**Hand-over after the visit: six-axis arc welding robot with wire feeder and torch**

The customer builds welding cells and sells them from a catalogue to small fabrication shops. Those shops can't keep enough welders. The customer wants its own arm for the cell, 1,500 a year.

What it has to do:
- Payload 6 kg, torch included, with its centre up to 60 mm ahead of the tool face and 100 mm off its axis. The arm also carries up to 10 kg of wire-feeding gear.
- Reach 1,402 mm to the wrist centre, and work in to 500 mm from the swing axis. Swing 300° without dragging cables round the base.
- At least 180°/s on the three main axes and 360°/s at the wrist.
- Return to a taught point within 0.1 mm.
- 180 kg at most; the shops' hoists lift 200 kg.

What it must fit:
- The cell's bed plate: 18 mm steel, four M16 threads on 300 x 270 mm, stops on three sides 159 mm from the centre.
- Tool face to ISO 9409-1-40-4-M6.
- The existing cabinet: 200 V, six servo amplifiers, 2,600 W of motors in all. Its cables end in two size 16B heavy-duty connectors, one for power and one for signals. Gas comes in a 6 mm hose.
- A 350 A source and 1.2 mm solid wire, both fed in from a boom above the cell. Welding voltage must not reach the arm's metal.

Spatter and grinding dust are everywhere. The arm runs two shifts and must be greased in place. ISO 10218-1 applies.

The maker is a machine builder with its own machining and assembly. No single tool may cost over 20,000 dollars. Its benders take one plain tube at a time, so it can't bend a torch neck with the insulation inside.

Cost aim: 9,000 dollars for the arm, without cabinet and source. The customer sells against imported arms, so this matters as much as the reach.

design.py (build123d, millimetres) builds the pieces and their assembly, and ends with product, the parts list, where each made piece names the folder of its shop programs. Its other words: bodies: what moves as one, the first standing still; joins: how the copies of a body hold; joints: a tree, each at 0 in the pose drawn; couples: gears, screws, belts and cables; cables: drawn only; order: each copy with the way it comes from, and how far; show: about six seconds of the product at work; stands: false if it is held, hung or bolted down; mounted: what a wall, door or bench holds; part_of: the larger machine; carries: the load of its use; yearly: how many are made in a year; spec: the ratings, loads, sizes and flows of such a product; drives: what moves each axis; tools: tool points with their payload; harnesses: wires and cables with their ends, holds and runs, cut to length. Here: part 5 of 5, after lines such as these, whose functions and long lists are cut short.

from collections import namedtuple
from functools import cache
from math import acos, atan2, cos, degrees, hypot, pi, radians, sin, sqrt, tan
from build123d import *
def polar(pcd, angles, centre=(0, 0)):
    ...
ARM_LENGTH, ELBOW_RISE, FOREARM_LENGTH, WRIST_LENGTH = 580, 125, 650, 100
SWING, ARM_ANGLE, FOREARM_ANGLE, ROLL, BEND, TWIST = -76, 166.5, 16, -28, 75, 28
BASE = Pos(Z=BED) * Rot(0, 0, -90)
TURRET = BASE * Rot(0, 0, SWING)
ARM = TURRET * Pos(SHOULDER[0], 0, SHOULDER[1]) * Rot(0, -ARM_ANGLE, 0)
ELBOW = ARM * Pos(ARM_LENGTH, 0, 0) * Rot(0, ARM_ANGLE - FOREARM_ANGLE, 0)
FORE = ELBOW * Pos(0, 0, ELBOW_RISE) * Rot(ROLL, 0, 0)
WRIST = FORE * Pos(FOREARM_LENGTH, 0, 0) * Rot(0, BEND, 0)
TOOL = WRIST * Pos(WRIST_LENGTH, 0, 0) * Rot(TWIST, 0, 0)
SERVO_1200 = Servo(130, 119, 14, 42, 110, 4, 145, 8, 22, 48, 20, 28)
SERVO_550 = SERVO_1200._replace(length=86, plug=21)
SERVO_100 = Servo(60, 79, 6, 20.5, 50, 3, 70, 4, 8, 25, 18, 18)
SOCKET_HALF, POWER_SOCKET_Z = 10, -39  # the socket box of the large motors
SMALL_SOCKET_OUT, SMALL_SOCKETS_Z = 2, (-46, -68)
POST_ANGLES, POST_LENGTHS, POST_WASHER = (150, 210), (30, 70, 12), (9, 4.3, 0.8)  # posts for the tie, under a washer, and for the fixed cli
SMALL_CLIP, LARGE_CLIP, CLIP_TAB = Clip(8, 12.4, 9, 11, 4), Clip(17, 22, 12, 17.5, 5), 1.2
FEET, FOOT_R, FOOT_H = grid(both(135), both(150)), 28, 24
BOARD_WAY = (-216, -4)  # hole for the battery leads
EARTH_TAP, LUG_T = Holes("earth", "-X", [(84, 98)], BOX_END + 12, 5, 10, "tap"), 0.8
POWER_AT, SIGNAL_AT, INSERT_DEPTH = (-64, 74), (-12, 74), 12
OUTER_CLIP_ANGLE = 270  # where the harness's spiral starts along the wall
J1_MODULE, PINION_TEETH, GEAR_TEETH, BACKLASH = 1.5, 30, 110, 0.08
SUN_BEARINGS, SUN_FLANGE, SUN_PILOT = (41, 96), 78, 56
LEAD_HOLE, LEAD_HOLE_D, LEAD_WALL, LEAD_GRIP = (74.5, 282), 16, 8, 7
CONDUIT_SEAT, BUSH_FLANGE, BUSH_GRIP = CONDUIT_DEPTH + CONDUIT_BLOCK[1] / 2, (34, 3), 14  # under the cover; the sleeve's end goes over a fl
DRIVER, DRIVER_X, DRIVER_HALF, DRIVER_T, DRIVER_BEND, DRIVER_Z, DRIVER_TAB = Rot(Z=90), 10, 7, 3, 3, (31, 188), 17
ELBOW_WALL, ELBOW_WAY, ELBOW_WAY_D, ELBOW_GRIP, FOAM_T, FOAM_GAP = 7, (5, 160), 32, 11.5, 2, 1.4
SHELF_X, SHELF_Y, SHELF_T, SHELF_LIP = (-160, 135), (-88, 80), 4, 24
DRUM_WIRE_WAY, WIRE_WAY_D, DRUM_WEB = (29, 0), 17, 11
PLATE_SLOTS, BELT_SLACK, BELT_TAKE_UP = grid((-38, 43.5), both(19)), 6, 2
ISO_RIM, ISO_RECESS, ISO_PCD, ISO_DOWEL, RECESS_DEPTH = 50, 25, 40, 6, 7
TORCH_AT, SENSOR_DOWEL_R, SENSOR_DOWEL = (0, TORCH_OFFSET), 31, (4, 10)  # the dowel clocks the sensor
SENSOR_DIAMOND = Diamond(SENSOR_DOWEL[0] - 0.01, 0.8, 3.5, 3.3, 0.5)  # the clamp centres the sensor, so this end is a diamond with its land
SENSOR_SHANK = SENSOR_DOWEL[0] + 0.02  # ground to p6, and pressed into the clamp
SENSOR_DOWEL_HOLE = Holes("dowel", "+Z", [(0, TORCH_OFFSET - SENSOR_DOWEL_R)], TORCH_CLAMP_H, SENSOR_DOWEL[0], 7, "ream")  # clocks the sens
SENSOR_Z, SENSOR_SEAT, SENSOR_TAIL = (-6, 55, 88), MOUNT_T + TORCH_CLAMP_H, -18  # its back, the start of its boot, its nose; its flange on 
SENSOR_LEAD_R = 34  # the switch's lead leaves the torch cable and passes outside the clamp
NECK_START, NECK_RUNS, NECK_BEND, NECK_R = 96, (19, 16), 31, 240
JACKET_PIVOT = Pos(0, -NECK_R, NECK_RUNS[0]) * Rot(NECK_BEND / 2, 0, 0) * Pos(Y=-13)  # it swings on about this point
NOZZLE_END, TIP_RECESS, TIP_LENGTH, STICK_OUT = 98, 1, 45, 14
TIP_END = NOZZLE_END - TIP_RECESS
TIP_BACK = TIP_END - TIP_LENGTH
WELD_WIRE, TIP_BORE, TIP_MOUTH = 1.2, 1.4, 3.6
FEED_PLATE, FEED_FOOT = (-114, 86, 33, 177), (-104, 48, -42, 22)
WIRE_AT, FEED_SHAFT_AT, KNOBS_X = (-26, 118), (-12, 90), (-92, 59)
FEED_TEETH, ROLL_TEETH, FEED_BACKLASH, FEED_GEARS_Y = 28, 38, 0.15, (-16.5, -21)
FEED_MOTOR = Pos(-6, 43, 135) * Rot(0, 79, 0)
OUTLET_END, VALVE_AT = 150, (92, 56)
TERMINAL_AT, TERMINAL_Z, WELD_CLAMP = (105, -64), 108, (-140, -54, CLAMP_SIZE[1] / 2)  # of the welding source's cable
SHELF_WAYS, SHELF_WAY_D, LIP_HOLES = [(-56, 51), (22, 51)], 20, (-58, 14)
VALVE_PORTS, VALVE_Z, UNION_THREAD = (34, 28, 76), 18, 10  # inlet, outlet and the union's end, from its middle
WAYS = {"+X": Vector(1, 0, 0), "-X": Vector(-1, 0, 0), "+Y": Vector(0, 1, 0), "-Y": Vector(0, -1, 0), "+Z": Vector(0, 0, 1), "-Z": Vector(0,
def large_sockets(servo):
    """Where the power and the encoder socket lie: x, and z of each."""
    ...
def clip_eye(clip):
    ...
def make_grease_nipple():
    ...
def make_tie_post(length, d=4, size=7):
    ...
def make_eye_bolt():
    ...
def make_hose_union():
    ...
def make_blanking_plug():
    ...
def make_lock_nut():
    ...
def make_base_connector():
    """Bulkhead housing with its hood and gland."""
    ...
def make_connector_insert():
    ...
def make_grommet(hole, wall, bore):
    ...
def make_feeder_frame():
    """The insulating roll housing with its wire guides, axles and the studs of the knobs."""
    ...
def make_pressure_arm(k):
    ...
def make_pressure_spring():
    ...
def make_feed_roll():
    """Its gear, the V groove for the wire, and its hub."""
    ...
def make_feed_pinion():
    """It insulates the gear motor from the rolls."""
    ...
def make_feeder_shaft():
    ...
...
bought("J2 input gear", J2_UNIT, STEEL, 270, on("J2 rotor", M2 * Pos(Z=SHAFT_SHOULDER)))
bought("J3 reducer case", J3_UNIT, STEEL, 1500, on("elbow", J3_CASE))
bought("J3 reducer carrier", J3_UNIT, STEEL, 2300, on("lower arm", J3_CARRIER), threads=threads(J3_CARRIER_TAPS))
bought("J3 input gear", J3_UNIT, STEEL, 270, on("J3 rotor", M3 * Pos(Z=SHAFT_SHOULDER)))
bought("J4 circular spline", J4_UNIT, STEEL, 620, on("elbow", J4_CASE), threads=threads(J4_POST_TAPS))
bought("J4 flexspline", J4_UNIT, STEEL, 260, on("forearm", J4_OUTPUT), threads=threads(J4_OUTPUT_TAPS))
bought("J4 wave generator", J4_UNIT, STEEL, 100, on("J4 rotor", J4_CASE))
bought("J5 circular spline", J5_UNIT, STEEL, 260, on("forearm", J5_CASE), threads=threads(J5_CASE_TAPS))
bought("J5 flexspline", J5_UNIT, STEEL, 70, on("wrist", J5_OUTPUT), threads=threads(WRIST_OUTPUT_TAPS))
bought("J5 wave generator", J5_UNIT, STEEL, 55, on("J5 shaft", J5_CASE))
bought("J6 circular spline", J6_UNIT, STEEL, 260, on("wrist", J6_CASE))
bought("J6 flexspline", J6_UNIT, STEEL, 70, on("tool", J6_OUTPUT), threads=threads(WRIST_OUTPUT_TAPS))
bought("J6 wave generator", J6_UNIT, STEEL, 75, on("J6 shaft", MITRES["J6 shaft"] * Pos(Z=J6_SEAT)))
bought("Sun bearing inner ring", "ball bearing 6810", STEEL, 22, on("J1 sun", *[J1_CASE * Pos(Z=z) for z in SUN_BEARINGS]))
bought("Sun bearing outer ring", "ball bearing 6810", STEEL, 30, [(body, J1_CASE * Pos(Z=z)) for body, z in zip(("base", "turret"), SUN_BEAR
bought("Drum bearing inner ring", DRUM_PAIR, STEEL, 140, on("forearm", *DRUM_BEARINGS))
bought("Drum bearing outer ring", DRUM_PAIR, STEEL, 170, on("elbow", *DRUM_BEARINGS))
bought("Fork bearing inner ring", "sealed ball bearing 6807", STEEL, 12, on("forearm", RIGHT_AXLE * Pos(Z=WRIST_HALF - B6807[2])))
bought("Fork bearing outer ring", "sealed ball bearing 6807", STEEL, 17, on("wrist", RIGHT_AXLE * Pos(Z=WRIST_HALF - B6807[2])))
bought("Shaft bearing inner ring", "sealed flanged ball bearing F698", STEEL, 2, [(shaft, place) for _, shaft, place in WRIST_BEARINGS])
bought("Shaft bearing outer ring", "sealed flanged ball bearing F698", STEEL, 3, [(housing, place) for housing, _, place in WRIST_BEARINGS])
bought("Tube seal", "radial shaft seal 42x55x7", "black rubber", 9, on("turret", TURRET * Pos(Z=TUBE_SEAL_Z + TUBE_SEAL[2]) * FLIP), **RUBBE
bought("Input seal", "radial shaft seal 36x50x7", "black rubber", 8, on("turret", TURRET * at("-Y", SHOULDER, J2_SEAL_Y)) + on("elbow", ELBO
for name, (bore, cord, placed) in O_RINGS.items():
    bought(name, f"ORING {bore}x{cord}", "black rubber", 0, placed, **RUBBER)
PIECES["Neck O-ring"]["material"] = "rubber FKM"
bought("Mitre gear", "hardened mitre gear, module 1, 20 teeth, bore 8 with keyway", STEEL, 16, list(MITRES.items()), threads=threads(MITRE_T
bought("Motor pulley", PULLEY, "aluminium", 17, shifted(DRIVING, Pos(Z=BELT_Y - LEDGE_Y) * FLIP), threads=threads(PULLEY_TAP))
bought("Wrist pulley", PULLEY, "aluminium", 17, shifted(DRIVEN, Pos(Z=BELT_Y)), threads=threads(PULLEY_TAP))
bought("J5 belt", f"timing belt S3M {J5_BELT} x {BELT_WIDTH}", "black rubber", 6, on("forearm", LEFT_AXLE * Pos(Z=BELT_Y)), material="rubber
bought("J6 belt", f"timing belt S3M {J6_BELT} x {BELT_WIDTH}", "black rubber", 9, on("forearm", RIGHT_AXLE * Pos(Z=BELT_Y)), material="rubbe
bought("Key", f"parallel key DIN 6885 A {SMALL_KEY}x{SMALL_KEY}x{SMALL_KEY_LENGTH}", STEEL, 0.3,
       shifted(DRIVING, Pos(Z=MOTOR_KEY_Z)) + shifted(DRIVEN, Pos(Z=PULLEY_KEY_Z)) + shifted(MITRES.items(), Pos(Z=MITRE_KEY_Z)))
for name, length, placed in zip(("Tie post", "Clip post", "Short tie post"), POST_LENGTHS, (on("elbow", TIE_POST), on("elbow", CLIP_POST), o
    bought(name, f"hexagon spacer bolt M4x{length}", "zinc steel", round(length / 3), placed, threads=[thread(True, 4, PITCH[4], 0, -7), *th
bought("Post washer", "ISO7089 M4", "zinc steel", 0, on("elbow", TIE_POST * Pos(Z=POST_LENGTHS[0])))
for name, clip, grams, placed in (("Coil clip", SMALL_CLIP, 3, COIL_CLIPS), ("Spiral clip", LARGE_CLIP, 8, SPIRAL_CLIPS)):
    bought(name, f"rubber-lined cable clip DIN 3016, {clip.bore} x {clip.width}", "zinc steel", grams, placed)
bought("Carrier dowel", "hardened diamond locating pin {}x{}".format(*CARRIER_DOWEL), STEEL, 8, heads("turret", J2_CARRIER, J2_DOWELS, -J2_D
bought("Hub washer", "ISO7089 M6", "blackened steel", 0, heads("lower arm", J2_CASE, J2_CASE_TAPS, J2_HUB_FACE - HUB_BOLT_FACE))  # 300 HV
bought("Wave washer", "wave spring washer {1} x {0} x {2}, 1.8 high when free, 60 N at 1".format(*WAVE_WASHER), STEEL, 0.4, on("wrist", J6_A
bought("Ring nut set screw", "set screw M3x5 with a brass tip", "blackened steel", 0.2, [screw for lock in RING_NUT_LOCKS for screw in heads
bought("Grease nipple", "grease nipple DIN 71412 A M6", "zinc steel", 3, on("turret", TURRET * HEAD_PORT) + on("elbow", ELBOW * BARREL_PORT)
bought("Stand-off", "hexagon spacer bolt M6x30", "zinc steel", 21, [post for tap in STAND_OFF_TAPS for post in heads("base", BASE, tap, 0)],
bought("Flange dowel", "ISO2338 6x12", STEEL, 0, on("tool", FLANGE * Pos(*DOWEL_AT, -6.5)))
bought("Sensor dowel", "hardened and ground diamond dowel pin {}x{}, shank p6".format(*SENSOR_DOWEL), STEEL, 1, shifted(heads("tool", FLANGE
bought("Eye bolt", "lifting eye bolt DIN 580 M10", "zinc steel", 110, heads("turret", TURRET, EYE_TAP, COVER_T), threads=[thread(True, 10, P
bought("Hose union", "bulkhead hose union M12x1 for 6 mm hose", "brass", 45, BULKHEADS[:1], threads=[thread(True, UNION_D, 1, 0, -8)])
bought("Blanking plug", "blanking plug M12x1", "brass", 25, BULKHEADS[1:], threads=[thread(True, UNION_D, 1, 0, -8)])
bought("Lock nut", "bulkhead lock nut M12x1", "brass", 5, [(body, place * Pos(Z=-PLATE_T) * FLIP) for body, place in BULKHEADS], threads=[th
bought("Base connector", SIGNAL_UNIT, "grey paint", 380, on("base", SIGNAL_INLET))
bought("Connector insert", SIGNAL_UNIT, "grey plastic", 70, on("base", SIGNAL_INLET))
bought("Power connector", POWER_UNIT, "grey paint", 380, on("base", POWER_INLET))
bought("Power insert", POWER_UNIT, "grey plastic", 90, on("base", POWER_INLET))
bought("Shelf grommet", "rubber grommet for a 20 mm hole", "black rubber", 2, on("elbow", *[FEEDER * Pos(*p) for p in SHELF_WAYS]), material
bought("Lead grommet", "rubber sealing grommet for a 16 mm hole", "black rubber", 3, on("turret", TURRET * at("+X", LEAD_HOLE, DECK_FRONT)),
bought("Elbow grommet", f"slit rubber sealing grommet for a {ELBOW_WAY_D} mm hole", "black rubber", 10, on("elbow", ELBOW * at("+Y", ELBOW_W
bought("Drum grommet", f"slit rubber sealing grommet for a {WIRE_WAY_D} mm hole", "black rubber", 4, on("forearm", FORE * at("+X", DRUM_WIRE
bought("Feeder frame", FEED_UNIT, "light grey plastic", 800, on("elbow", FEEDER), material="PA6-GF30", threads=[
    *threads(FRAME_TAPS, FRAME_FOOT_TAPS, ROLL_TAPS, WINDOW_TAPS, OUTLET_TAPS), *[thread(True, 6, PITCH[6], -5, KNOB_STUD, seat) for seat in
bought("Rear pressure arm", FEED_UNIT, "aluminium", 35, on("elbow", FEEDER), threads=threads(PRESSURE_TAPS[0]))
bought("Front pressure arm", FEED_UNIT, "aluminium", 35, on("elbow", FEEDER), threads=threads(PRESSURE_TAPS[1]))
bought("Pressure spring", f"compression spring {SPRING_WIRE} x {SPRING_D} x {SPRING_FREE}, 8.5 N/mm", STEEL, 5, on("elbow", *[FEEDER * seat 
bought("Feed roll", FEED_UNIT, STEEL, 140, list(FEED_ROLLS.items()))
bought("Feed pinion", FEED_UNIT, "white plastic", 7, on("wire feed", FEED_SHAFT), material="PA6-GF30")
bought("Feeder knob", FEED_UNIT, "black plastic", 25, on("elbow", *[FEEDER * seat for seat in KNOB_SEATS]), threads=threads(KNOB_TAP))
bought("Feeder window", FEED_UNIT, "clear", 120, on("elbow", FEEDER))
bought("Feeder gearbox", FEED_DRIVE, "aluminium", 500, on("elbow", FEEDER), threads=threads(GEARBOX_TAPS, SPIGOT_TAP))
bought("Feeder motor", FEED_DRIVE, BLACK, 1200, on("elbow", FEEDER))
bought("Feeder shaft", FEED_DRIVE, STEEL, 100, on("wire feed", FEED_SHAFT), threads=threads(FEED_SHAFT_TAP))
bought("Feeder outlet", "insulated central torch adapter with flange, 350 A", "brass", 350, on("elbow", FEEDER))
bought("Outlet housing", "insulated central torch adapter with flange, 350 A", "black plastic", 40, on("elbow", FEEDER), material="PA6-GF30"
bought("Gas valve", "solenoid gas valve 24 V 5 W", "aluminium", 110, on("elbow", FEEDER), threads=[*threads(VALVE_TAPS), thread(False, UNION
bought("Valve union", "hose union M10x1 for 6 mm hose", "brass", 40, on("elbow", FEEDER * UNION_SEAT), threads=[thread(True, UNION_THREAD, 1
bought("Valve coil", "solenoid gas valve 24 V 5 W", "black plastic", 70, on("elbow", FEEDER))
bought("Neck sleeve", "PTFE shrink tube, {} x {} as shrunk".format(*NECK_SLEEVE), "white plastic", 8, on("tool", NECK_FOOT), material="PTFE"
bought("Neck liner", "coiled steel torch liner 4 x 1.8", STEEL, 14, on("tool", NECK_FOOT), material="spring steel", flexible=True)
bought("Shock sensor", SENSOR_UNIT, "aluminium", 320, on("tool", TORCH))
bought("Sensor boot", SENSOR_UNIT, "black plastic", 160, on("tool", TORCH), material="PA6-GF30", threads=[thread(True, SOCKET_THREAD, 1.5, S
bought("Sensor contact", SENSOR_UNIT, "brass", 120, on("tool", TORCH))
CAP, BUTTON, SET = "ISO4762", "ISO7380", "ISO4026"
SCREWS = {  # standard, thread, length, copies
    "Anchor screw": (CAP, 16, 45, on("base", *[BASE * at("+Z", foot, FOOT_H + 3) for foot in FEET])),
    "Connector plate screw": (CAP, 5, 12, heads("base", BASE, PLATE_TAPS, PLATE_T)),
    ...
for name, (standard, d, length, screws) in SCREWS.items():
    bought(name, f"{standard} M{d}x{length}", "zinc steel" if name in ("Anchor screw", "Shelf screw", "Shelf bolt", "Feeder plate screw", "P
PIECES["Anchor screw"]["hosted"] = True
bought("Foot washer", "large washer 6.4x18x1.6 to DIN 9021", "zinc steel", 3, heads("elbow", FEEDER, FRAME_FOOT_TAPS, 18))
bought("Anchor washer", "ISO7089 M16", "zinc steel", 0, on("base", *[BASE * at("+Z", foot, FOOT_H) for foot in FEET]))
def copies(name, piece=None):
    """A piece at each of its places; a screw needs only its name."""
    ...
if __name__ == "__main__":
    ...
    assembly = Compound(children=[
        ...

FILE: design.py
        *copies("Ring nut set screw", make_screw(SET, 3, 5)),  # Ring nut set screw
        *copies("Grease nipple", make_grease_nipple()),  # Grease nipple
        *copies("Stand-off", make_tie_post(30, 6, 10)),  # Stand-off
        *copies("Flange dowel", make_dowel(ISO_DOWEL, 12)),  # Flange dowel
        *copies("Sensor dowel", make_diamond_pin(SENSOR_SHANK, SENSOR_DOWEL[1], SENSOR_DOWEL_HOLE.depth, SENSOR_DIAMOND)),  # Sensor dowel
        *copies("Eye bolt", make_eye_bolt()),  # Eye bolt
        *copies("Hose union", make_hose_union()),  # Hose union
        *copies("Blanking plug", make_blanking_plug()),  # Blanking plug
        *copies("Lock nut", make_lock_nut()),  # Lock nut
        *copies("Base connector", make_base_connector()),  # Base connector
        *copies("Connector insert", make_connector_insert()),  # Connector insert
        *copies("Power connector", make_base_connector()),  # Power connector
        *copies("Power insert", make_connector_insert()),  # Power insert
        *copies("Shelf grommet", make_grommet(SHELF_WAY_D, SHELF_T, SHELF_WAY_D - 4)),  # Shelf grommet
        *copies("Lead grommet", make_grommet(LEAD_HOLE_D, LEAD_WALL, LEAD_GRIP)),  # Lead grommet
        *copies("Elbow grommet", make_grommet(ELBOW_WAY_D, ELBOW_WALL, ELBOW_GRIP)),  # Elbow grommet
        *copies("Drum grommet", make_grommet(WIRE_WAY_D, DRUM_WEB, SMALL_CLIP.bore)),  # Drum grommet
        *copies("Feeder frame", make_feeder_frame()),  # Feeder frame
        *copies("Rear pressure arm", make_pressure_arm(0)),  # Rear pressure arm
        *copies("Front pressure arm", make_pressure_arm(1)),  # Front pressure arm
        *copies("Pressure spring", make_pressure_spring()),  # Pressure spring
        *copies("Feed roll", make_feed_roll()),  # Feed roll
        *copies("Feed pinion", make_feed_pinion()),  # Feed pinion
        *copies("Feeder knob", make_feeder_knob()),  # Feeder knob
        *copies("Feeder window", make_feeder_window()),  # Feeder window
        *copies("Feeder gearbox", make_feeder_gearbox()),  # Feeder gearbox
        *copies("Feeder motor", make_feeder_motor()),  # Feeder motor
        *copies("Feeder shaft", make_feeder_shaft()),  # Feeder shaft
        *copies("Feeder outlet", make_feeder_outlet()),  # Feeder outlet
        *copies("Outlet housing", make_outlet_housing()),  # Outlet housing
        *copies("Gas valve", make_gas_valve()),  # Gas valve
        *copies("Valve union", make_valve_union()),  # Valve union
        *copies("Valve coil", make_valve_coil()),  # Valve coil
        *copies("Neck sleeve", make_neck_sleeve()),  # Neck sleeve
        *copies("Neck liner", make_neck_liner()),  # Neck liner
        *copies("Shock sensor", make_shock_sensor()),  # Shock sensor
        *copies("Sensor boot", make_sensor_boot()),  # Sensor boot
        *copies("Sensor contact", make_sensor_contact()),  # Sensor contact
        *copies("Anchor screw"),  # Anchor screw
        *copies("Connector plate screw"),  # Connector plate screw
        *copies("Connector screw"),  # Connector screw
        *copies("Earth screw"),  # Earth screw
        *copies("Battery lid screw"),  # Battery lid screw
        *copies("Bottom cover screw"),  # Bottom cover screw
        *copies("Board screw"),  # Board screw
        *copies("Stop screw"),  # Stop screw
        *copies("Cable clamp screw"),  # Cable clamp screw
        *copies("J1 carrier screw"),  # J1 carrier screw
        *copies("J1 case screw"),  # J1 case screw
        *copies("Centre gear screw"),  # Centre gear screw
        *copies("Washer screw"),  # Washer screw
        *copies("Large motor screw"),  # Large motor screw
        *copies("J2 carrier screw"),  # J2 carrier screw
        *copies("Input gear screw"),  # Input gear screw
        *copies("Hub screw"),  # Hub screw
        *copies("J3 carrier screw"),  # J3 carrier screw
        *copies("J3 case screw"),  # J3 case screw
        *copies("Deck cover screw"),  # Deck cover screw
        *copies("Side cover screw"),  # Side cover screw
        *copies("Hatch cover screw"),  # Hatch cover screw
        *copies("Spare thread screw"),  # Spare thread screw
        *copies("Arm cover screw"),  # Arm cover screw
        *copies("Elbow cover screw"),  # Elbow cover screw
        *copies("Conduit clamp screw"),  # Conduit clamp screw
        *copies("Bumper screw"),  # Bumper screw
        *copies("Bumper set screw"),  # Bumper set screw
        *copies("Mark screw"),  # Mark screw
        *copies("Grease plug"),  # Grease plug
        *copies("Base grease plug"),  # Base grease plug
        *copies("Hub grease plug"),  # Hub grease plug
        *copies("Blanking screw"),  # Blanking screw
        *copies("Wrist grease plug"),  # Wrist grease plug
        *copies("J4 case screw"),  # J4 case screw
        *copies("J4 motor screw"),  # J4 motor screw
        *copies("J4 shaft screw"),  # J4 shaft screw
        *copies("Post screw"),  # Post screw
        *copies("Harness driver screw"),  # Harness driver screw
        *copies("Dog screw"),  # Dog screw
        *copies("Spiral clip screw"),  # Spiral clip screw
        *copies("Drum screw"),  # Drum screw
        *copies("Forearm screw"),  # Forearm screw
        *copies("Wrist motor screw"),  # Wrist motor screw
        *copies("Motor plate screw"),  # Motor plate screw
        *copies("Forearm cover screw"),  # Forearm cover screw
        *copies("Left cap screw"),  # Left cap screw
        *copies("Right cap screw"),  # Right cap screw
        *copies("J5 output screw"),  # J5 output screw
        *copies("Cam screw"),  # Cam screw
        *copies("Carrier screw"),  # Carrier screw
        *copies("End ring screw"),  # End ring screw
        *copies("Tool flange screw"),  # Tool flange screw
        *copies("Wrist pulley set screw"),  # Wrist pulley set screw
        *copies("Motor pulley set screw"),  # Motor pulley set screw
        *copies("Mitre set screw"),  # Mitre set screw
        *copies("Shelf screw"),  # Shelf screw
        *copies("Feeder screw"),  # Feeder screw
        *copies("Gearbox screw"),  # Gearbox screw
        *copies("Feeder plate screw"),  # Feeder plate screw
        *copies("Feeder foot screw"),  # Feeder foot screw
        *copies("Feed roll screw"),  # Feed roll screw
        *copies("Feed pinion screw"),  # Feed pinion screw
        *copies("Shelf bolt"),  # Shelf bolt
        *copies("Window screw"),  # Window screw
        *copies("Outlet screw"),  # Outlet screw
        *copies("Feeder motor set screw"),  # Feeder motor set screw
        *copies("Valve screw"),  # Valve screw
        *copies("Mount screw"),  # Mount screw
        *copies("Torch clamp screw"),  # Torch clamp screw
        *copies("Pinch screw"),  # Pinch screw
        *copies("Foot washer", make_washer(18, 6.4, 1.6)),  # Foot washer
        *copies("Anchor washer", make_washer(30, 17, 3)),  # Anchor washer
    ])

# ---------------------------------------------------------------- order of assembly


def point(frame, *local):
    return [round(v, 3) for v in (frame * Pos(*local)).position]


def heading(frame, way):
    return [round(v, 6) for v in ((frame * Pos(WAYS.get(way, way))).position - frame.position).normalized()]


def each(name, first=1, last=None):
    return [f"{name}-{k}" for k in range(first, (last or len(COPIES[name])) + 1)]


def place_of(copy):
    name, _, number = copy.rpartition("-")
    return COPIES[name][int(number) - 1][1]


def put(what, frame=None, way="+Z", travel=150):
    """A step: copies come from a way of a frame."""
    return {"put": [what] if isinstance(what, str) else what, **({"from": heading(frame, way), "travel": travel} if frame else {})}


def fit(copy, way="+Z", travel=150):
    """A step: a copy comes along its own axis."""
    return put(copy, place_of(copy if isinstance(copy, str) else copy[0]), way, travel)


def aside(step, frame, way, travel=250):
    """The same step, brought in sideways under what stands over it."""
    return {"put": step["put"], "path": [[v * step["travel"] for v in step["from"]], [v * travel for v in heading(frame, way)]]}

def screw_in(name, first=1, last=None, travel=None):
    """One step for each direction that these screws come from."""
    steps = {}
    for copy in each(name, first, last):
        steps.setdefault(tuple(heading(place_of(copy), "+Z")), []).append(copy)
    return [fit(group, travel=travel or SCREWS[name][2] + 2) for group in steps.values()]


def group(name, *steps):
    return {"group": name, "steps": list(steps)}


def motor_parts(watts, k):
    return [f"{part} {watts} W-{k}" for part in ("Motor", "Rotor", "Brake", "Encoder")]


def rings(name, k):
    return [f"{name} bearing {side} ring-{k}" for side in ("inner", "outer")]


def wave_parts(axis):
    return [f"{axis} {part}-1" for part in ("circular spline", "flexspline", "wave generator")]


def reducer(axis):
    return [put([f"{axis} reducer case-1", f"{axis} reducer carrier-1"]), fit(f"{axis} case O-ring-1"), fit(f"{axis} carrier O-ring-1", "-Z")]


def motor_with(axis, parts, *steps):
    """A motor goes in, and comes out again, with its gear on its shaft."""
    return [group(f"{axis} motor", put(parts), *steps), put(f"@{axis} motor", place_of(parts[0]), "-Z", 200)]


def cartridge(housing, first_bearing, shaft):
    """The shaft's collar stands on the anvil, and each bearing is pressed on by its inner ring; the housing slides on between them."""
    return [put(shaft), *[put(part, place_of(housing)) for part in (rings("Shaft", first_bearing), housing, rings("Shaft", first_bearing + 1))]]


def marked(first, last):
    return [*[fit(mark, travel=20) for mark in each("Zero mark", first, last)], *screw_in("Mark screw", 2 * first - 1, 2 * last)]


def wrist_drive(k):
    """The belt goes on with the motor pushed toward the wrist; the plate is then drawn back to tension it, and screwed down."""
    name = f"J{k + 4} motor"
    steps = [put(motor_parts(100, k + 1)), fit(f"Motor plate-{k}"), *screw_in("Wrist motor screw", 4 * k - 3, 4 * k),
             fit(f"Key-{k}", "-X"), fit(f"Motor pulley-{k}", "-Z"), *screw_in("Motor pulley set screw", k, k)]
    slack = {copy: [BELT_SLACK * v for v in heading(FORE, "+X")] for step in steps for copy in step["put"]}
    return [group(name, *steps), put("@" + name, place_of(f"Motor plate-{k}")), {**fit(f"J{k + 4} belt-1"), "aside": slack}, *screw_in("Motor plate screw", 4 * k - 3, 4 * k)]


def conduit_halves(first):
    """The inner halves go in before the harness is laid, and the outer ones after."""
    return [fit(f"Conduit {part}-{k}", "-Y" if first == 1 else "+Y", 80) for k in range(first, len(CONDUIT_CLAMPS) + 1, 2) for part in (("clamp", "bush") if first == 1 else ("bush", "clamp"))]


def roll_pair(first):
    """The two rolls go onto their axles in mesh."""
    name = f"rolls {first} and {first + 1}"
    return [group(name, put(f"Feed roll-{first}"), put(f"Feed roll-{first + 1}", FEEDER)), put("@" + name, FEEDER, "-Y")]


ORDER = [
    put("Base-1"), fit("Stop block-1"), *screw_in("Stop screw"), put("Stop buffer-1", BASE),
    group("cable tube", put("Cable tube-1"), *map(fit, each("Tube bush"))), put("@cable tube", BASE),
    put("Cable clamp-1", BASE, "-X"), fit("Battery board-1", travel=50), *screw_in("Board screw", travel=50),
    group("sun", put("J1 reducer sun-1"), fit(rings("Sun", 1), "-Z"), fit("Centre gear-1"), *screw_in("Centre gear screw"), fit(rings("Sun", 2))),
    group("J1 reducer", *reducer("J1"), fit("Tube O-ring-1", "-Z"), fit("Inlet O-ring-1", "-Z"), put("@sun", J1_CASE)),
    group("turret", put("Turret-1"), fit("Lead grommet-1"), fit("Tube seal-1"), fit("Swing dog-1", "-Z"), *screw_in("Dog screw"), put("@J1 reducer", TURRET, "-Z"), *screw_in("J1 case screw")),
    put("@turret", BASE), *screw_in("J1 carrier screw"), *screw_in("Grease plug", 1, 1), *screw_in("Base grease plug"), put("Cable clamp-3", TURRET, travel=120), fit("J1 motor O-ring-1"),
    {"put": ["Harness driver-1"], "path": [[0, 0, 1], [23.5 * v for v in heading(TURRET * DRIVER, "-X")], [0, 0, -220]]}, *screw_in("Harness driver screw", travel=100),
    fit(each("Spiral clip")), *screw_in("Spiral clip screw"),
    *motor_with("J1", motor_parts(550, 1), fit("Pinion-1"), fit("End washer-1"), *screw_in("Washer screw")), *screw_in("Large motor screw", 1, 4),
    fit("Input seal-1"), group("J2 reducer", *reducer("J2"), fit(each("Carrier dowel", 1, 2))), put("@J2 reducer", J2_CARRIER), *screw_in("J2 carrier screw"),
    *motor_with("J2", motor_parts(1200, 1), fit("J2 input gear-1"), *screw_in("Input gear screw", 1, 1)), *screw_in("Large motor screw", 5, 8),
    group("lower arm", put("Lower arm-1"), *[fit(bumper) for bumper in each("Bumper")], *screw_in("Bumper screw"), *screw_in("Bumper set screw"), *marked(7, 8)),
    put("@lower arm", ARM, "-Y"), fit(each("Hub washer")), *screw_in("Hub screw"),
    group("J3 reducer", *reducer("J3"), fit(each("Carrier dowel", 3, 4))),
    group("elbow", put("Elbow housing-1"), fit("Input seal-2"), put("@J3 reducer", ELBOW, "-Y", 200), *screw_in("J3 case screw"),
          *motor_with("J3", motor_parts(550, 2), fit("J3 input gear-1"), *screw_in("Input gear screw", 2, 2)), *screw_in("Large motor screw", 9, 12), *screw_in("Grease plug", 2, 3),
          fit("J4 case O-ring-1"), fit(wave_parts("J4")[:2]), *screw_in("J4 case screw"), fit("J4 motor O-ring-1", "-Z"),
          *motor_with("J4", motor_parts(100, 1), fit("J4 wave generator-1"), *screw_in("Cam screw", 3, 3)), *screw_in("J4 motor screw"),
          fit("J4 shaft O-ring-1"), fit("J4 shaft-1"), *screw_in("J4 shaft screw"),
          *map(fit, ("Tie post-1", "Clip post-1", "Short tie post-1", "Post washer-1", "Coil clip-2")), aside(fit("Coil clip-1", travel=30), CLIP_POST, "+X"), *screw_in("Post screw"),
          group("drum", put("Drum-1"), fit(rings("Drum", 2), "-Z"), fit("Inner spacer-1", "-Z"), fit("Outer spacer-1", "-Z"), fit(rings("Drum", 1), "-Z"),
                fit("Ring nut-1", "-Z"), *map(fit, each("Ring nut set screw"))),
          put("@drum", FORE, "+X"), *screw_in("Drum screw"), fit("Drum grommet-1")),
    put("@elbow", ELBOW, "+Y", 200), fit("Bolt ring-1"), *screw_in("J3 carrier screw"), *conduit_halves(1), *conduit_halves(2), *screw_in("Conduit clamp screw"), fit("Elbow grommet-1", "-Z"),
    put("Cable clamp-2", BASE, "-X"), *[aside(step, BASE, "-X") for step in screw_in("Cable clamp screw", 1, 2)], *screw_in("Earth screw", travel=40),
    put("Cable clamp-4", TURRET, travel=80), *screw_in("Cable clamp screw", 3, 4, 90),
    group("wrist", put("Wrist housing-1"), fit(wave_parts("J5"), "-Z"), *screw_in("J5 output screw"), fit("Wrist O-ring-1", "-Z"), fit(rings("Fork", 1))),
    group("left cap", *cartridge("Left cap-1", 1, "J5 shaft-1"), fit("Key-3", "-X"), fit("Wrist pulley-1"), *screw_in("Wrist pulley set screw", 1, 1)),
    group("right cap", *cartridge("Right cap-1", 3, "Mitre shaft-1"), fit("Key-4", "-X"), fit("Wrist pulley-2"), *screw_in("Wrist pulley set screw", 2, 2),
          fit("Key-5", "-X"), fit("Mitre gear-1", "-Z"), *screw_in("Mitre set screw", 1, 1)),
    group("carrier", put("Mitre shaft-2"), *[put(part, J6_AXLE) for part in (rings("Shaft", 5), "Shaft spacer-1", "Bearing carrier-1", "Wave washer-1", rings("Shaft", 6))],
          fit("Key-6", "-X"), fit("Mitre gear-2", "-Z"), *screw_in("Mitre set screw", 2, 2)),
    fit("Forearm-1", "+X"), *screw_in("Forearm screw"), put("@wrist", FORE, "+X"),
    put("@left cap", LEFT_AXLE), *screw_in("Left cap screw"), *screw_in("Cam screw", 1, 1),
    put("@carrier", J6_AXLE), *screw_in("Carrier screw"), put("@right cap", RIGHT_AXLE), *screw_in("Right cap screw"),
    fit("Wrist O-ring-2"), fit(wave_parts("J6")), *screw_in("Cam screw", 2, 2), fit("End ring-1"), *screw_in("End ring screw"), fit("Flange O-ring-1"), fit("Tool flange-1"), *screw_in("Tool flange screw"),
    *wrist_drive(1), *wrist_drive(2),
    group("connector plate", put("Connector plate-1"), fit(["Base connector-1", "Connector insert-1"]), fit(["Power connector-1", "Power insert-1"]), *screw_in("Connector screw"),
          fit(["Hose union-1", "Blanking plug-1"]), fit(each("Lock nut", 1, 2))),
    put("@connector plate", SIGNAL_INLET), *screw_in("Connector plate screw"),
    group("gear motor", put(["Feeder gearbox-1", "Feeder shaft-1"]), put("Feeder motor-1", FEEDER * FEED_MOTOR), *screw_in("Feeder motor set screw")),
    group("wire drive", put("Feeder plate-1"), put("@gear motor", FEEDER, "+Y"), *screw_in("Gearbox screw"), fit("Feed pinion-1"), *screw_in("Feed pinion screw"),
          fit(["Feeder frame-1", "Rear pressure arm-1", "Front pressure arm-1"], "-Y"), *screw_in("Feeder plate screw"),
          *roll_pair(1), *roll_pair(3), *screw_in("Feed roll screw"), fit(each("Pressure spring")), fit(each("Feeder knob")), fit("Feeder window-1", "-Y"), *screw_in("Window screw"),
          fit(["Feeder outlet-1", "Outlet housing-1"], "+X"), *screw_in("Outlet screw"), fit("Feeder foot-1", "-Z"), fit(each("Foot washer")), *screw_in("Feeder foot screw")),
    group("feeder", put("Feeder shelf-1"), fit(each("Shelf grommet")), fit("Feeder stay-1"), put("@wire drive", FEEDER), *screw_in("Feeder screw"), *screw_in("Shelf bolt")),
    put("@feeder", FEEDER), *screw_in("Shelf screw", travel=60), fit(["Gas valve-1", "Valve coil-1"], "+Y"), *[aside(step, FEEDER, "+Y") for step in screw_in("Valve screw", travel=32)],
    fit("Valve union-1"), put("Cable clamp-5", FEEDER), put("Cable clamp-6", FEEDER), *screw_in("Cable clamp screw", 5, 6),
    fit("Bottom cover-1", "-Z"), *screw_in("Bottom cover screw"),
    fit("Battery lid-1", travel=50), *screw_in("Battery lid screw"), fit("Deck cover-1", travel=40), *[aside(step, TURRET, "-X") for step in screw_in("Deck cover screw", travel=36)], fit("Eye bolt-1"),
    group("side cover", put("Side cover-1"), fit("Blanking plug-2"), fit("Lock nut-3")), put("@side cover", TURRET, "-Y"), *screw_in("Side cover screw"),
    fit("Elbow gasket-1"), *[step for cover in ("Hatch cover", "Arm cover", "Elbow cover") for step in (fit(f"{cover}-1"), *screw_in(f"{cover} screw"))],
    *map(fit, each("Forearm gasket") + each("Forearm cover")), *screw_in("Forearm cover screw"),
    *marked(1, 6), *map(fit, each("Stand-off")), *screw_in("Spare thread screw"), *screw_in("Blanking screw"), *[fit(nipple, travel=20) for nipple in each("Grease nipple")], *screw_in("Hub grease plug"), *screw_in("Wrist grease plug"),
    fit("Flange dowel-1"),
    group("torch bracket", put("Torch mount-1"), fit("Torch clamp-1"), *screw_in("Torch clamp screw"), fit("Sensor dowel-1")), put("@torch bracket", FLANGE), *screw_in("Mount screw"),
    group("nozzle", put("Insulator-1"), fit("Nozzle holder-1"), fit("Nozzle-1")),
    group("jacket", put("Torch neck-1"), put("Neck bush-1", NECK_FOOT, "-Z")),
    group("neck", put("Neck conductor-1"), fit("Neck plug-1", "-Z"), {"put": ["Neck sleeve-1"], "in_place": "threaded"},
          {**put("@jacket", TORCH_HEAD), "turn": {"at": point(NECK_FOOT * JACKET_PIVOT), "axis": heading(NECK_FOOT, "+X"), "angle": NECK_BEND + 11}},
          {"put": ["Neck liner-1"], "in_place": "threaded"}, fit("Tip holder-1"), fit("Contact tip-1")),
    group("torch", put(["Shock sensor-1", "Sensor boot-1", "Sensor contact-1"]), fit("Neck O-ring-1"), put("@neck", TORCH), {"put": ["Neck socket-1"], "along": "Torch neck-1"}, put("@nozzle", TORCH_HEAD)),
    put("@torch", TORCH, travel=100), *screw_in("Pinch screw"),
    *[aside(fit(f"Anchor {part}-{k}", travel=50), BASE, (0, y, 0)) for k, (_, y) in enumerate(FEET, 1) for part in ("washer", "screw")],
]

# ---------------------------------------------------------------- wiring
#   Base and lower arm have an earth wire and screw of their own, on the leading contacts; each motor's PE wire earths the link that it is bolted to.
#   200 V three-phase, a servo driver for each motor: J2 9.1 A (25 at peak) on the 40 A poles, J1 and J3 4.6 A (13), J4 to J6 0.9 A (3); wires U, V, W and PE.
#   24 V, a relay output for each brake: 0.45 A at J1 to J3, 0.25 A at J4 to J6; two wires beside the motor's.
#   5 V, 0.15 A, a data pair and the battery board's 3.6 V for each encoder, in one cable whose screen has a pin in every plug.
#   24 V from the welding source: feeder motor 3.4 A, gas valve 0.2 A. Its 350 A come with the wire from the cell's boom, straight to the shelf.
#   The shock sensor's switch lies in the stop chain with the cabinet's stop button, which cuts the drivers and lets the brakes close.
LARGE_MOTORS = {"J2": ("Motor 1200 W-1", SERVO_1200, M2, -1, "M23 6"), "J1": ("Motor 550 W-1", SERVO_550, M1, 1, "M17 6"), "J3": ("Motor 550 W-2", SERVO_550, M3, 1, "M17 6")}  # and the side of its plugs
MOTOR_WIRES = {"J2": ("AWG16", "AWG16", "AWG22", 9.1, 0.45), "J1": ("AWG20", "AWG20", "AWG22", 4.6, 0.45), "J3": ("AWG20", "AWG20", "AWG22", 4.6, 0.45),  # phases, PE, brake; their amps
               "J4": ("AWG22", "AWG20", "AWG22", 0.9, 0.25), "J5": ("AWG24", "AWG20", "AWG26", 0.9, 0.25), "J6": ("AWG24", "AWG20", "AWG26", 0.9, 0.25)}
ENCODER_CORES = [("5V", "brown", 0.15), ("0V", "white", 0.15), ("DATA+", "green", 0.02), ("DATA-", "yellow", 0.02), ("VBAT", "pink", 0.001), ("GND", "grey", 0.001), ("SCREEN", "screen", 0)]


def end(copy, by, frame, place, out, row=None, **more):
    return {"on": copy, "by": by, "at": point(frame, *place), "out": heading(frame, out), **({"row": heading(frame, row)} if row else {}), **more}


def hold(frame, place=(0, 0, 0), along="+Z", **more):
    return {"at": point(frame, *place), "along": heading(frame, along), **more}


def led(frame, *places):
    return [point(frame, *place) for place in places]


def motor_wires(axis, starts, ends):
    phase, earth, thin, amps, brake = MOTOR_WIRES[axis]
    leads = [("U", phase, "red", amps), ("V", phase, "white", amps), ("W", phase, "black", amps), ("PE", earth, "green-yellow", 0), ("BRAKE+", thin, "orange", brake), ("BRAKE-", thin, "blue", brake)]
    return [[f"{axis} {net}", a, b, f"{gauge} PTFE {colour}", load] for (net, gauge, colour, load), a, b in zip(leads, starts, ends)]


def encoder_cable(axis, start, first, finish, last_first=1):
    """From one plug's pins on to the other's."""
    return {"kind": "3x2x0.14 screened robot cable", "d": 4, "from": start, "to": finish,
            "cores": [[net if net in ("VBAT", "GND") else f"{axis} {net}", str(first + k), str(last_first + k), colour, load] for k, (net, colour, load) in enumerate(ENCODER_CORES)]}


def pins(plug, first, count=6):
    return [f"{plug}.{first + k}" for k in range(count)]


def inline(other, side):
    """The plug pairs in the elbow's box, where the wrist's harness parts from the arm's."""
    return {name: {"by": by, "at": point(ELBOW, 106, -108, z), "out": heading(ELBOW, (0.6 * side, 0.8 * side, 0)), "row": heading(ELBOW, (0.8, -0.6, 0)), "body": "elbow", "mates": f"{other}.{name}"}
            for name, by, z in (("wrist power", "Micro-Fit 2x6", 140), ("wrist signal", "Micro-Fit 2x7", 156))}


ENDS = {"power": end("Power connector-1", "heavy-duty 34", POWER_INLET, (0, 0, -INSERT_DEPTH), "-Z", "+Y", drawn="Power insert-1", amps=16),
        "signal": end("Base connector-1", "heavy-duty 72", SIGNAL_INLET, (0, 0, -INSERT_DEPTH), "-Z", "+Y", drawn="Connector insert-1", amps=10),
        "battery": {"board": "Battery board-1", "ref": "J1"},
        "earth": end("Earth screw-1", "ring M5", BASE, (EARTH_TAP.top, *EARTH_TAP.points[0]), "-Y", "-X"),
        "arm earth": end("Earth screw-2", "ring M5", place_of("Earth screw-2"), (0, 0, -LUG_T), "+X", "+Z"),
        "gas in": end("Hose union-1", "fitting", place_of("Hose union-1"), (0, 0, -14), "-Z"),
        "valve in": end("Gas valve-1", "fitting", FEEDER, (VALVE_AT[0] - VALVE_PORTS[0], VALVE_AT[1], VALVE_Z), "-X"),
        "coil": end("Valve coil-1", "JST XH 2", FEEDER, (VALVE_AT[0] - 16, VALVE_AT[1], 46), "-X", "+Y"),
        "feeder": end("Feeder motor-1", "Mini-Fit 2x1", FEEDER * FEED_MOTOR, (-37, 0, 28), "-Z", "+Y"),
        "sensor": end("Outlet housing-1", "M8 3", FEEDER, (106, WIRE_AT[0] + 18, WIRE_AT[1] - 9), "+Y", "+X"),
        **inline("Wrist", -1)}
WRIST_ENDS = inline("Arm", 1)
for axis, (copy, servo, place, side, power) in LARGE_MOTORS.items():
    x, levels = large_sockets(servo)
    for plug, by, z in zip(("power", "encoder"), (power, "M12 8"), levels):
        ENDS[f"{axis} {plug}"] = end(copy, by, place, (x, side * SOCKET_HALF, z), (0, side, 0), fitted_in_place=axis == "J2")
# J4's motor stands in the open, and is ordered with sealed sockets; the other two lie under the forearm's gasketed covers.
for k, (axis, place) in enumerate((("J4", M4_CASE), ("J5", M5), ("J6", M6)), 1):
    for plug, part, sealed, plain, z in zip(("power", "encoder"), ("Motor", "Encoder"), ("M12 power 6", "M12 8"), ("Micro-Fit 2x3", "JST GH 7"), SMALL_SOCKETS_Z):
        ends, by, more = (ENDS, sealed, {"row": "+Z", "exit": heading(ELBOW, "+Y")}) if axis == "J4" else (WRIST_ENDS, plain, {"row": "+Y"})
        ends[f"{axis} {plug}"] = end(f"{part} 100 W-{k}", by, place, (-SERVO_100.side / 2 - SMALL_SOCKET_OUT, 0, z), "-X", **more)
WRIST_ENDS["J6 encoder"]["after"], ENDS["J4 encoder"]["keyed"] = "J6 belt-1", "label"
WIRES, CORDS, WRIST_WIRES, WRIST_CORDS = [], [], [], []
for k, axis in enumerate(MOTOR_WIRES):  # signal pins 1 to 42 are the encoders', and from 55 on are 24 V
    inlet, first = pins("power", 4 * k + 1, 4) + pins("signal", 2 * k + 55, 2), 7 * k + 1
    WIRES += [[net, f"battery.{2 * k + pin}", f"signal.{first + 3 + pin}", f"AWG26 PTFE {colour}", 0.001] for pin, net, colour in ((1, "VBAT", "red"), (2, "GND", "black"))]
    if f"{axis} power" in ENDS:
        WIRES += motor_wires(axis, inlet, pins(f"{axis} power", 1))
        CORDS.append(encoder_cable(axis, "signal", first, f"{axis} encoder"))
    else:
        pair, pair_first = pins("wrist power", len(WRIST_WIRES) + 1), 7 * len(WRIST_CORDS) + 1
        WIRES += motor_wires(axis, inlet, pair)
        CORDS.append(encoder_cable(axis, "signal", first, "wrist signal", pair_first))
        WRIST_WIRES += motor_wires(axis, pair, pins(f"{axis} power", 1))
        WRIST_CORDS.append(encoder_cable(axis, "wrist signal", pair_first, f"{axis} encoder"))
for unit, inlet, size, amps in (("feeder", pins("power", 31, 2), "AWG20", 3.4), ("coil", pins("signal", 67, 2), "AWG26", 0.2), ("sensor", pins("signal", 71, 2), "AWG26", 0.05)):
    WIRES += [[f"{unit.upper()}{pole}", a, b, f"{size} PTFE {colour}", amps] for a, b, pole, colour in zip(inlet, pins(unit, 1), "+-", ("brown", "grey"))]
WIRES += [["PE", pin, f"{lug}.1", "AWG16 PTFE green-yellow", 0] for pin, lug in zip(pins("power", 33), ("earth", "arm earth"))]
HOSE = {"kind": "black PU hose 6x4", "d": 6}
CORDS.append({**HOSE, "from": "gas in", "to": "valve in"})

SLEEVE_END = 12  # from the middle of its bush

HOLDS = {**{name: hold(place_of(copy), by=copy) for name, copy in zip(("base", "turret", "shoulder", "arm foot", "arm head", "elbow"), (each("Cable clamp", 1, 4) + each("Conduit bush"))[::2])},
         **{f"{name} sleeve": hold(place_of(copy), (0, 0, side * SLEEVE_END), body=COPIES["Conduit bush"][2 * k][0]) for k, (name, copy, side) in enumerate(zip(("shoulder", "arm foot", "arm head", "elbow"), each("Conduit bush")[::2], (1, -1, 1, -1)))},
         "lead": hold(place_of("Lead grommet-1"), (0, 0, -LEAD_WALL / 2), by="Lead grommet-1"),
         **{name: hold(place_of(clip), clip_eye(LARGE_CLIP), "+Y", by=clip) for name, clip in zip(("driver", "wall"), each("Spiral clip"))},
         **{name: hold(TURRET * DRIVER, (DRIVER_X - 9, 0, z), tie="Harness driver-1") for name, z in (("riser foot", 78), ("riser head", 158))},
         "window": hold(place_of("Elbow grommet-1"), (0, 0, -ELBOW_WALL / 2), by="Elbow grommet-1", after="Elbow grommet-1")}
WRIST_HOLDS = {"barrel": hold(TIE_POST, (-0.5, 8, 22), tie="Tie post-1"),
               **{name: hold(place_of(clip), clip_eye(SMALL_CLIP), "+Y", by=clip) for name, clip in zip(("fixed clip", "shaft clip"), each("Coil clip"))},
               "neck": hold(place_of("Drum grommet-1"), (0, 0, -DRUM_WEB / 2), by="Drum grommet-1", after="Drum grommet-1")}
# A loose turn round the J4 shaft leaves both clips along its tangent, and is laid before the drum goes over it. Beyond the second clip nothing moves against the shaft.
COIL = [(191 + 5 * k, *polar(70, [POST_ANGLES[1] + 56 * (k + 1)])[0]) for k in range(6)]
# A turn and a third lie flat under the base's floor, between two clips; the driver winds them in and out with J1.
# What rises through the tube is tied to the driver, and turns with it as a whole.
SPIRAL = [(*polar(216 - 7 * k, [OUTER_CLIP_ANGLE + 34 * (k + 1)])[0], 17) for k in range(9)]
SLEEVE = f"sleeve {BUSH_FLANGE[0]}"
RUNS = [
    {"via": ["power", 150, *led(BASE, (-214, -36, 54)), "base"], "cover": "ties"},
    {"via": ["signal", 135, *led(BASE, (-214, -6, 54)), "base"], "cover": "ties"},
    {"via": ["battery", 110, *led(BASE, (*BOARD_WAY, 122), (-220, -8, 92)), "signal"], "cover": "ties"},
    ["gas in", 135, *led(BASE, (-222, 46, 62), (-214, 30, 36)), "base"],
    ["power", 195, *led(BASE, (-228, -40, 102), (-240, 30, 104)), "earth"],
    {"via": ["base", 218, *led(BASE, (-118, -30, 24), (-56, -94, 20)), "wall", 635, *led(BASE, *SPIRAL), *led(SPIRAL_CLIP, (8, -36, 12)), "driver"], "cover": "sleeve"},
    {"via": ["driver", 78, "riser foot", 80, "riser head", 105, *led(TURRET, (-2, -2, 200)), "turret"], "cover": "sleeve"},
    {"via": ["turret", 65, *led(TURRET, (-16, -80, 220)), "J1 power"], "cover": "sleeve"},
    ["turret", 70, *led(TURRET, (-16, -74, 233), (-36, -80, 239)), "J1 encoder"],
    {"via": ["turret", 272, *led(TURRET, (2, -92, 240), (4, -62, 252), (-18, 30, 259), (-14, 62, 263), (4, 74, 277)), "lead"], "cover": "sleeve"},
    {"via": ["lead", 115, *led(TURRET, (62, 66, 296)), "J2 power"], "cover": "sleeve"},
    ["lead", 130, *led(TURRET, (68, 74, 304)), "J2 encoder"],
    {"via": ["turret", 140, *led(TURRET, (-4, -95, 216), (22, -128, 214)), "shoulder"], "cover": "ties"},
    {"via": ["shoulder sleeve", 396, *led(TURRET, (95, -136, 288), (135, -134, 350), (105, -130, 408), (35, -128, 412)), "arm foot sleeve"], "cover": SLEEVE},
    {"via": ["arm foot", 232, "arm head"], "cover": "sleeve"},
    ["arm foot", 130, *led(ARM, (235, -120, 62), (256, -112, 74)), "arm earth"],
    {"via": ["arm head sleeve", 270, *led(ARM, (480, -128, 52), (550, -130, 38), (596, -130, -10), (596, -128, -66)), "elbow sleeve"], "cover": SLEEVE},
    *[[name, SLEEVE_END, f"{name} sleeve"] for name in ("shoulder", "arm foot", "arm head", "elbow")],
    {"via": ["elbow", 115, *led(ELBOW, (46, -128, 140), (14, -106, 158)), "window"], "cover": "sleeve"},
    {"via": ["window", 255, *led(ELBOW, (-24, -14, 184), (-62, 42, 150), (-76, 50, 96)), "J3 power"], "cover": "sleeve"},
    ["window", 290, *led(ELBOW, (-20, -6, 192), (-58, 60, 152), (-76, 70, 90)), "J3 encoder"],
    {"via": ["window", 230, *led(ELBOW, (14, -25, 196), (24, 40, 204), (26, 62, 190)), "J4 power"], "cover": "sleeve"},
    ["window", 235, *led(ELBOW, (-10, -25, 188), (-36, 30, 186), (-18, 62, 180)), "J4 encoder"],
    {"via": ["window", 435, *led(FEEDER, (-30, 5, -30), (-54, 50, -22), (*SHELF_WAYS[0], 8), (-72, 56, 70), (-84, 52, 140), (-56, 44, 174)), "feeder"], "cover": "conduit 5"},
    {"via": ["window", 255, *led(FEEDER, (4, 10, -26), (18, 50, -16), (20, 53, 10), (40, 56, 42)), "coil"], "cover": "sleeve"},
    ["window", 225, *led(FEEDER, (-8, 5, -30), (8, 48, -26), (*SHELF_WAYS[1], -2), (38, 56, 15)), "valve in"],
    {"via": ["window", 308, *led(FEEDER, (8, 10, -22), (24, 48, -14), (26, 50, 12), (60, 38, 70), (100, 40, 100)), "sensor"], "cover": "sleeve"},
    {"via": ["elbow", 80, *led(ELBOW, (70, -132, 136)), "wrist power"], "cover": "sleeve"},
    ["elbow", 90, *led(ELBOW, (68, -132, 146)), "wrist signal"]]
WRIST_RUNS = [
    {"via": ["wrist power", 80, *led(ELBOW, (114, -66, 138), (120, -44, 137)), "barrel"], "cover": "sleeve"},
    ["wrist signal", 85, *led(ELBOW, (113, -66, 148), (119, -44, 140)), "barrel"],
    {"via": ["barrel", 68, "fixed clip"], "cover": "braid"},
    {"via": ["fixed clip", 262, *led(ELBOW * Pos(Z=ELBOW_RISE), *COIL), "shaft clip"], "cover": "braid"},
    {"via": ["shaft clip", 77, *led(FORE, (224, 22, -24), (240, 29, -3)), "neck"], "cover": "braid"},
    ["neck", 97, "J6 power"], ["neck", 65, "J6 encoder"],
    {"via": ["neck", 222, *led(FORE, (318, 36, -8), (340, 54, -8), (388, 54, -8), (410, 25, -6)), "J5 power"], "cover": "sleeve"},
    ["neck", 242, *led(FORE, (296, 29, 8), (318, 36, 10), (340, 54, 10), (388, 54, 10), (409, 15, 6)), "J5 encoder"]]
# The torch's push cable, in its loose sleeve: the welding wire slides in its liner, and current, gas and the sensor's pair run round that.
TORCH_CABLE = [["elbow", point(FEEDER, OUTLET_END, *WIRE_AT), heading(FEEDER, "+X")],
               *[["elbow", point(ELBOW, x, -20, z), heading(ELBOW, (1, 0, slope))] for x, z, slope in ((365, 408, 0), (480, 362, -0.65), (620, 283, -0.5), (712, 236, -1.3))],
               ["tool", point(TORCH, 0, 0, SENSOR_Z[0] - 12), heading(TORCH, "+Z")]]
SENSOR_LEAD = [["tool", point(TORCH, 0, 12, SENSOR_TAIL + 4), heading(TORCH, "+Y")], ["tool", point(TORCH, 0, SENSOR_LEAD_R, SENSOR_SEAT - 8), heading(TORCH, "+Z")]]
WIRE_WAYS = [[["elbow", point(FEEDER, x, *WIRE_AT), heading(FEEDER, "+X")] for x in (FEED_PLATE[0] - 22, OUTLET_END)],
             [["tool", point(TORCH_HEAD, 0, 0, z), heading(TORCH_HEAD, "+Z")] for z in (TIP_BACK, TIP_END + STICK_OUT)]]
HARNESSES = [
    {"name": "Arm", "after": "Conduit bush-7", "ends": ENDS, "holds": HOLDS, "runs": RUNS, "wires": WIRES, "cables": CORDS},
    {"name": "Wrist", "after": "Coil clip-1", "ends": WRIST_ENDS, "holds": WRIST_HOLDS, "runs": WRIST_RUNS, "wires": WRIST_WIRES, "cables": WRIST_CORDS},
    {"name": "Gas", "ends": {"valve": end("Valve union-1", "fitting", FEEDER, (VALVE_AT[0] + VALVE_PORTS[2], VALVE_AT[1], VALVE_Z), "+X"),
                             "outlet": end("Outlet housing-1", "fitting", FEEDER, (128, WIRE_AT[0] + 14, WIRE_AT[1] - 14), (1, 0.4, -1))},
     "runs": [["valve", 185, *led(FEEDER, (206, 50, 22), (184, 20, 54)), "outlet"]], "cables": [{**HOSE, "from": "valve", "to": "outlet"}]},
    # The last length of the welding source's cable
    {"name": "Welding", "after": "Cable clamp-5",
     "ends": {"terminal": end("Feeder outlet-1", "screw", FEEDER, (*TERMINAL_AT, TERMINAL_Z), "-Z", amps=400, mm2=70),
              "source": {"by": "open", "at": point(FEEDER, SHELF_X[0] - 10, *WELD_CLAMP[1:]), "out": heading(FEEDER, "+X"), "body": "elbow"}},
     "holds": {"shelf": hold(place_of("Cable clamp-5"), by="Cable clamp-5")},
     "runs": [["terminal", 305, *led(FEEDER, (84, -64, 42), (20, -62, 13)), "shelf", 30, "source"]],
     "cables": [{"kind": "welding cable H01N2-D 70", "d": 17.5, "from": "terminal", "to": "source", "amps": 350}]}]


def hinge(name, carrier, body, frame, way="+Z", limits=None, pose=0):
    return {"name": name, "type": "hinge", "on": carrier, "moves": body, "at": point(frame), "axis": heading(frame, way), **({"range": [v - pose for v in limits]} if limits else {})}


def geared(follower, driver, ratio, *between, **more):
    return {"follows": follower, "drive": driver, "ratio": ratio, "between": list(between), **more}


def seated(bearing, first, shaft):
    """A shaft's two inner rings are pressed on; their outer rings slide into the housing."""
    return [[rings(bearing, k)[0], shaft, "press"] for k in (first, first + 1)]


def motion(seconds, *angles, feed=0, **more):
    return {"move": {**{f"J{k}": angle for k, angle in enumerate(angles, 1)}, **({"wire feed": feed} if feed else {})}, "seconds": seconds, **more}


SEAM = [(50, -79, 40, 53, -25, -65), (60, -74, 35, 49, -28, -54), (71, -71, 32, 44, -31, -40), (82, -71, 33, 37, -34, -25), (93, -74, 35, 30, -35, -9)]
BODIES = {}
for name, placed in COPIES.items():
    for copy, (body, _) in zip(each(name), placed):
        BODIES.setdefault(body, []).append(copy)

product = {
    "name": "Six-axis arc welding robot",
    "yearly": 1500,
    "pieces": PIECES,
    "bodies": BODIES,
    "joins": [
        *seated("Sun", 1, "J1 reducer sun-1"), *seated("Drum", 1, "Drum-1"),
        *seated("Shaft", 1, "J5 shaft-1"), *seated("Shaft", 3, "Mitre shaft-1"), *seated("Shaft", 5, "Mitre shaft-2"),
        ["Fork bearing outer ring-1", "Wrist housing-1", "press"], *[[dowel, f"J{2 + k // 2} reducer carrier-1", "press"] for k, dowel in enumerate(each("Carrier dowel"))],
        ["Tube seal-1", "Turret-1", "press"], ["Input seal-1", "Turret-1", "press"], ["Input seal-2", "Elbow housing-1", "press"],
        ["Flange dowel-1", "Tool flange-1", "press"], ["Sensor dowel-1", "Torch clamp-1", "press"], ["Torch clamp-1", "Shock sensor-1", "clamp"],
        ["Neck plug-1", "Neck conductor-1", "solder"], ["Neck bush-1", "Torch neck-1", "glue"],
        ["Stop buffer-1", "Stop block-1", "glue"], *[[bush, "Cable tube-1", "press"] for bush in each("Tube bush")]],
    "joints": [
        hinge("J1", "base", "turret", TURRET, "+Z", (-170, 170), SWING),
        hinge("J2", "turret", "lower arm", ARM, "-Y", (-155, 90), ARM_ANGLE - 90),
        # The controller counts J3 from the horizon, -170 to +190; it gets there with J2, while this hinge is the elbow's own opening
        hinge("J3", "lower arm", "elbow", ELBOW, "-Y", (6, 190), 180 - ARM_ANGLE + FOREARM_ANGLE),
        hinge("J4", "elbow", "forearm", J4_SHAFT_AT, "+Z", (-180, 180), ROLL),
        hinge("J5", "forearm", "wrist", WRIST, "+Y", (-140, 140), BEND),
        hinge("J6", "wrist", "tool", TOOL, "+X", (-360, 360), TWIST),
        hinge("J1 sun", "turret", "J1 sun", J1_CASE * Pos(Z=SUN_FLANGE)), hinge("J1 rotor", "turret", "J1 rotor", M1, "-Z"),
        hinge("J2 rotor", "lower arm", "J2 rotor", M2),  # it runs in its motor on the turret; its turn is counted from the reducer's case
        hinge("J3 rotor", "elbow", "J3 rotor", M3), hinge("J4 rotor", "elbow", "J4 rotor", M4),
        hinge("J5 shaft", "forearm", "J5 shaft", LEFT_AXLE), hinge("J5 rotor", "forearm", "J5 rotor", M5),
        hinge("J6 shaft", "wrist", "J6 shaft", J6_AXLE), hinge("J6 rotor", "forearm", "J6 rotor", M6),
        hinge("J6 cross shaft", "wrist", "J6 cross shaft", RIGHT_AXLE),  # it runs in the forearm's cap; its turn is counted from the wrist, so its belt doesn't follow J5
        hinge("wire feed", "elbow", "wire feed", FEED_SHAFT * Pos(Z=-20)),
        *[hinge(roll, "elbow", roll, place * Pos(Z=-WIRE_AT[0])) for roll, place in FEED_ROLLS.items()]],

    "couples": [
        geared("J1 sun", "J1", -32.54, "J1 reducer sun-1", "J1 reducer carrier-1", unit=True),
        geared("J1 rotor", "J1 sun", -GEAR_TEETH / PINION_TEETH, "Pinion-1", "Centre gear-1"),
        geared("J2 rotor", "J2", -126, "J2 input gear-1", "J2 reducer carrier-1", unit=True),
        geared("J3 rotor", "J3", -108, "J3 input gear-1", "J3 reducer carrier-1", unit=True),
        geared("J4 rotor", "J4", -80, "J4 wave generator-1", "J4 flexspline-1", unit=True),
        geared("J5 shaft", "J5", -80, "J5 wave generator-1", "J5 flexspline-1", unit=True),
        {"follows": "J5 rotor", "drive": "J5 shaft", "between": ["Motor pulley-1", "Wrist pulley-1"], "belt": "J5 belt-1"},
        geared("J6 shaft", "J6", -50, "J6 wave generator-1", "J6 flexspline-1", unit=True),
        geared("J6 cross shaft", "J6 shaft", -1, "Mitre gear-1", "Mitre gear-2"),
        {"follows": "J6 rotor", "drive": "J6 cross shaft", "between": ["Motor pulley-2", "Wrist pulley-2"], "belt": "J6 belt-1"},
        *[couple for pair, k in (("rear", 1), ("front", 3)) for couple in (
            geared(f"lower {pair} roll", "wire feed", -FEED_TEETH / ROLL_TEETH, f"Feed roll-{k}", "Feed pinion-1"),
            geared(f"upper {pair} roll", f"lower {pair} roll", -1, f"Feed roll-{k + 1}", f"Feed roll-{k}"))]],
    # Motors give 2.6, 5.7 and 0.32 N m (7, 16 and 1.1 at peak); the gearing passes 70 to 80%, or less where its own rating sets the limit.
    "drives": [{"joint": joint, "by": motor_parts(watts, k)[:2], "rated": rated, "peak": peak, "speed": speed, "brake": True, **({"with": "J5"} if joint == "J6" else {})}
               for joint, watts, k, rated, peak, speed in (("J1", 550, 1, 240, 640, 210), ("J2", 1200, 1, 412, 1029, 210), ("J3", 550, 2, 220, 580, 210),
                                                           ("J4", 100, 1, 18, 60, 420), ("J5", 100, 2, 15, 29, 420), ("J6", 100, 3, 10, 23, 620))]
              + [{"joint": "wire feed", "by": ["Feeder gearbox-1", "Feeder shaft-1"], "rated": 2, "peak": 6, "speed": 1440}],
    # The 6 kg on the flange include the torch, and the 10 kg on the shelf include the feeder.
    "tools": [{"on": "Tool flange-1", "at": point(TOOL), "payload_kg": 6}],
    "carries": [{"on": ["Tool flange-1"], "newtons": 59}, {"on": ["Feeder shelf-1"], "newtons": 98}],
    "order": ORDER,
    "harnesses": HARNESSES,
    "cables": [{"d": 42, "finish": "black rubber", "through": TORCH_CABLE}, *[{"d": WELD_WIRE, "finish": "copper", "through": way} for way in WIRE_WAYS],
               {"d": 3, "finish": "#b0402c plastic", "through": SENSOR_LEAD}],
    "show": [motion(1.2, 25, -78, 95, 28, -20, -28), motion(0.7, 50, -78, 49, 50, -15, -60), motion(0.3, *SEAM[0]),
             *[motion(0.6, *angles, feed=330 * k, steady=True) for k, angles in enumerate(SEAM[1:], 1)], motion(0.3, 93, -73, 45, 29, -24, -9), motion(1.2, 0, 0, 0, 0, 0, 0)],
    "stands": False,
    "mounted": ["Base-1", *each("Anchor screw")],
    "part_of": "welding cell with a steel bed plate",
    "spec": {"grams": 152000, "volts": 200, "watts": 2600,
             "mates": [["Tool flange-1", "PCD 40"]],
             "flows": [{"of": "shielding gas", "bar": 0.2, "in": point(TORCH, 0, 0, SENSOR_Z[0]), "out": point(TORCH_HEAD, 4.7, 0, NOZZLE_END - 3), "bore": 2}]},
}
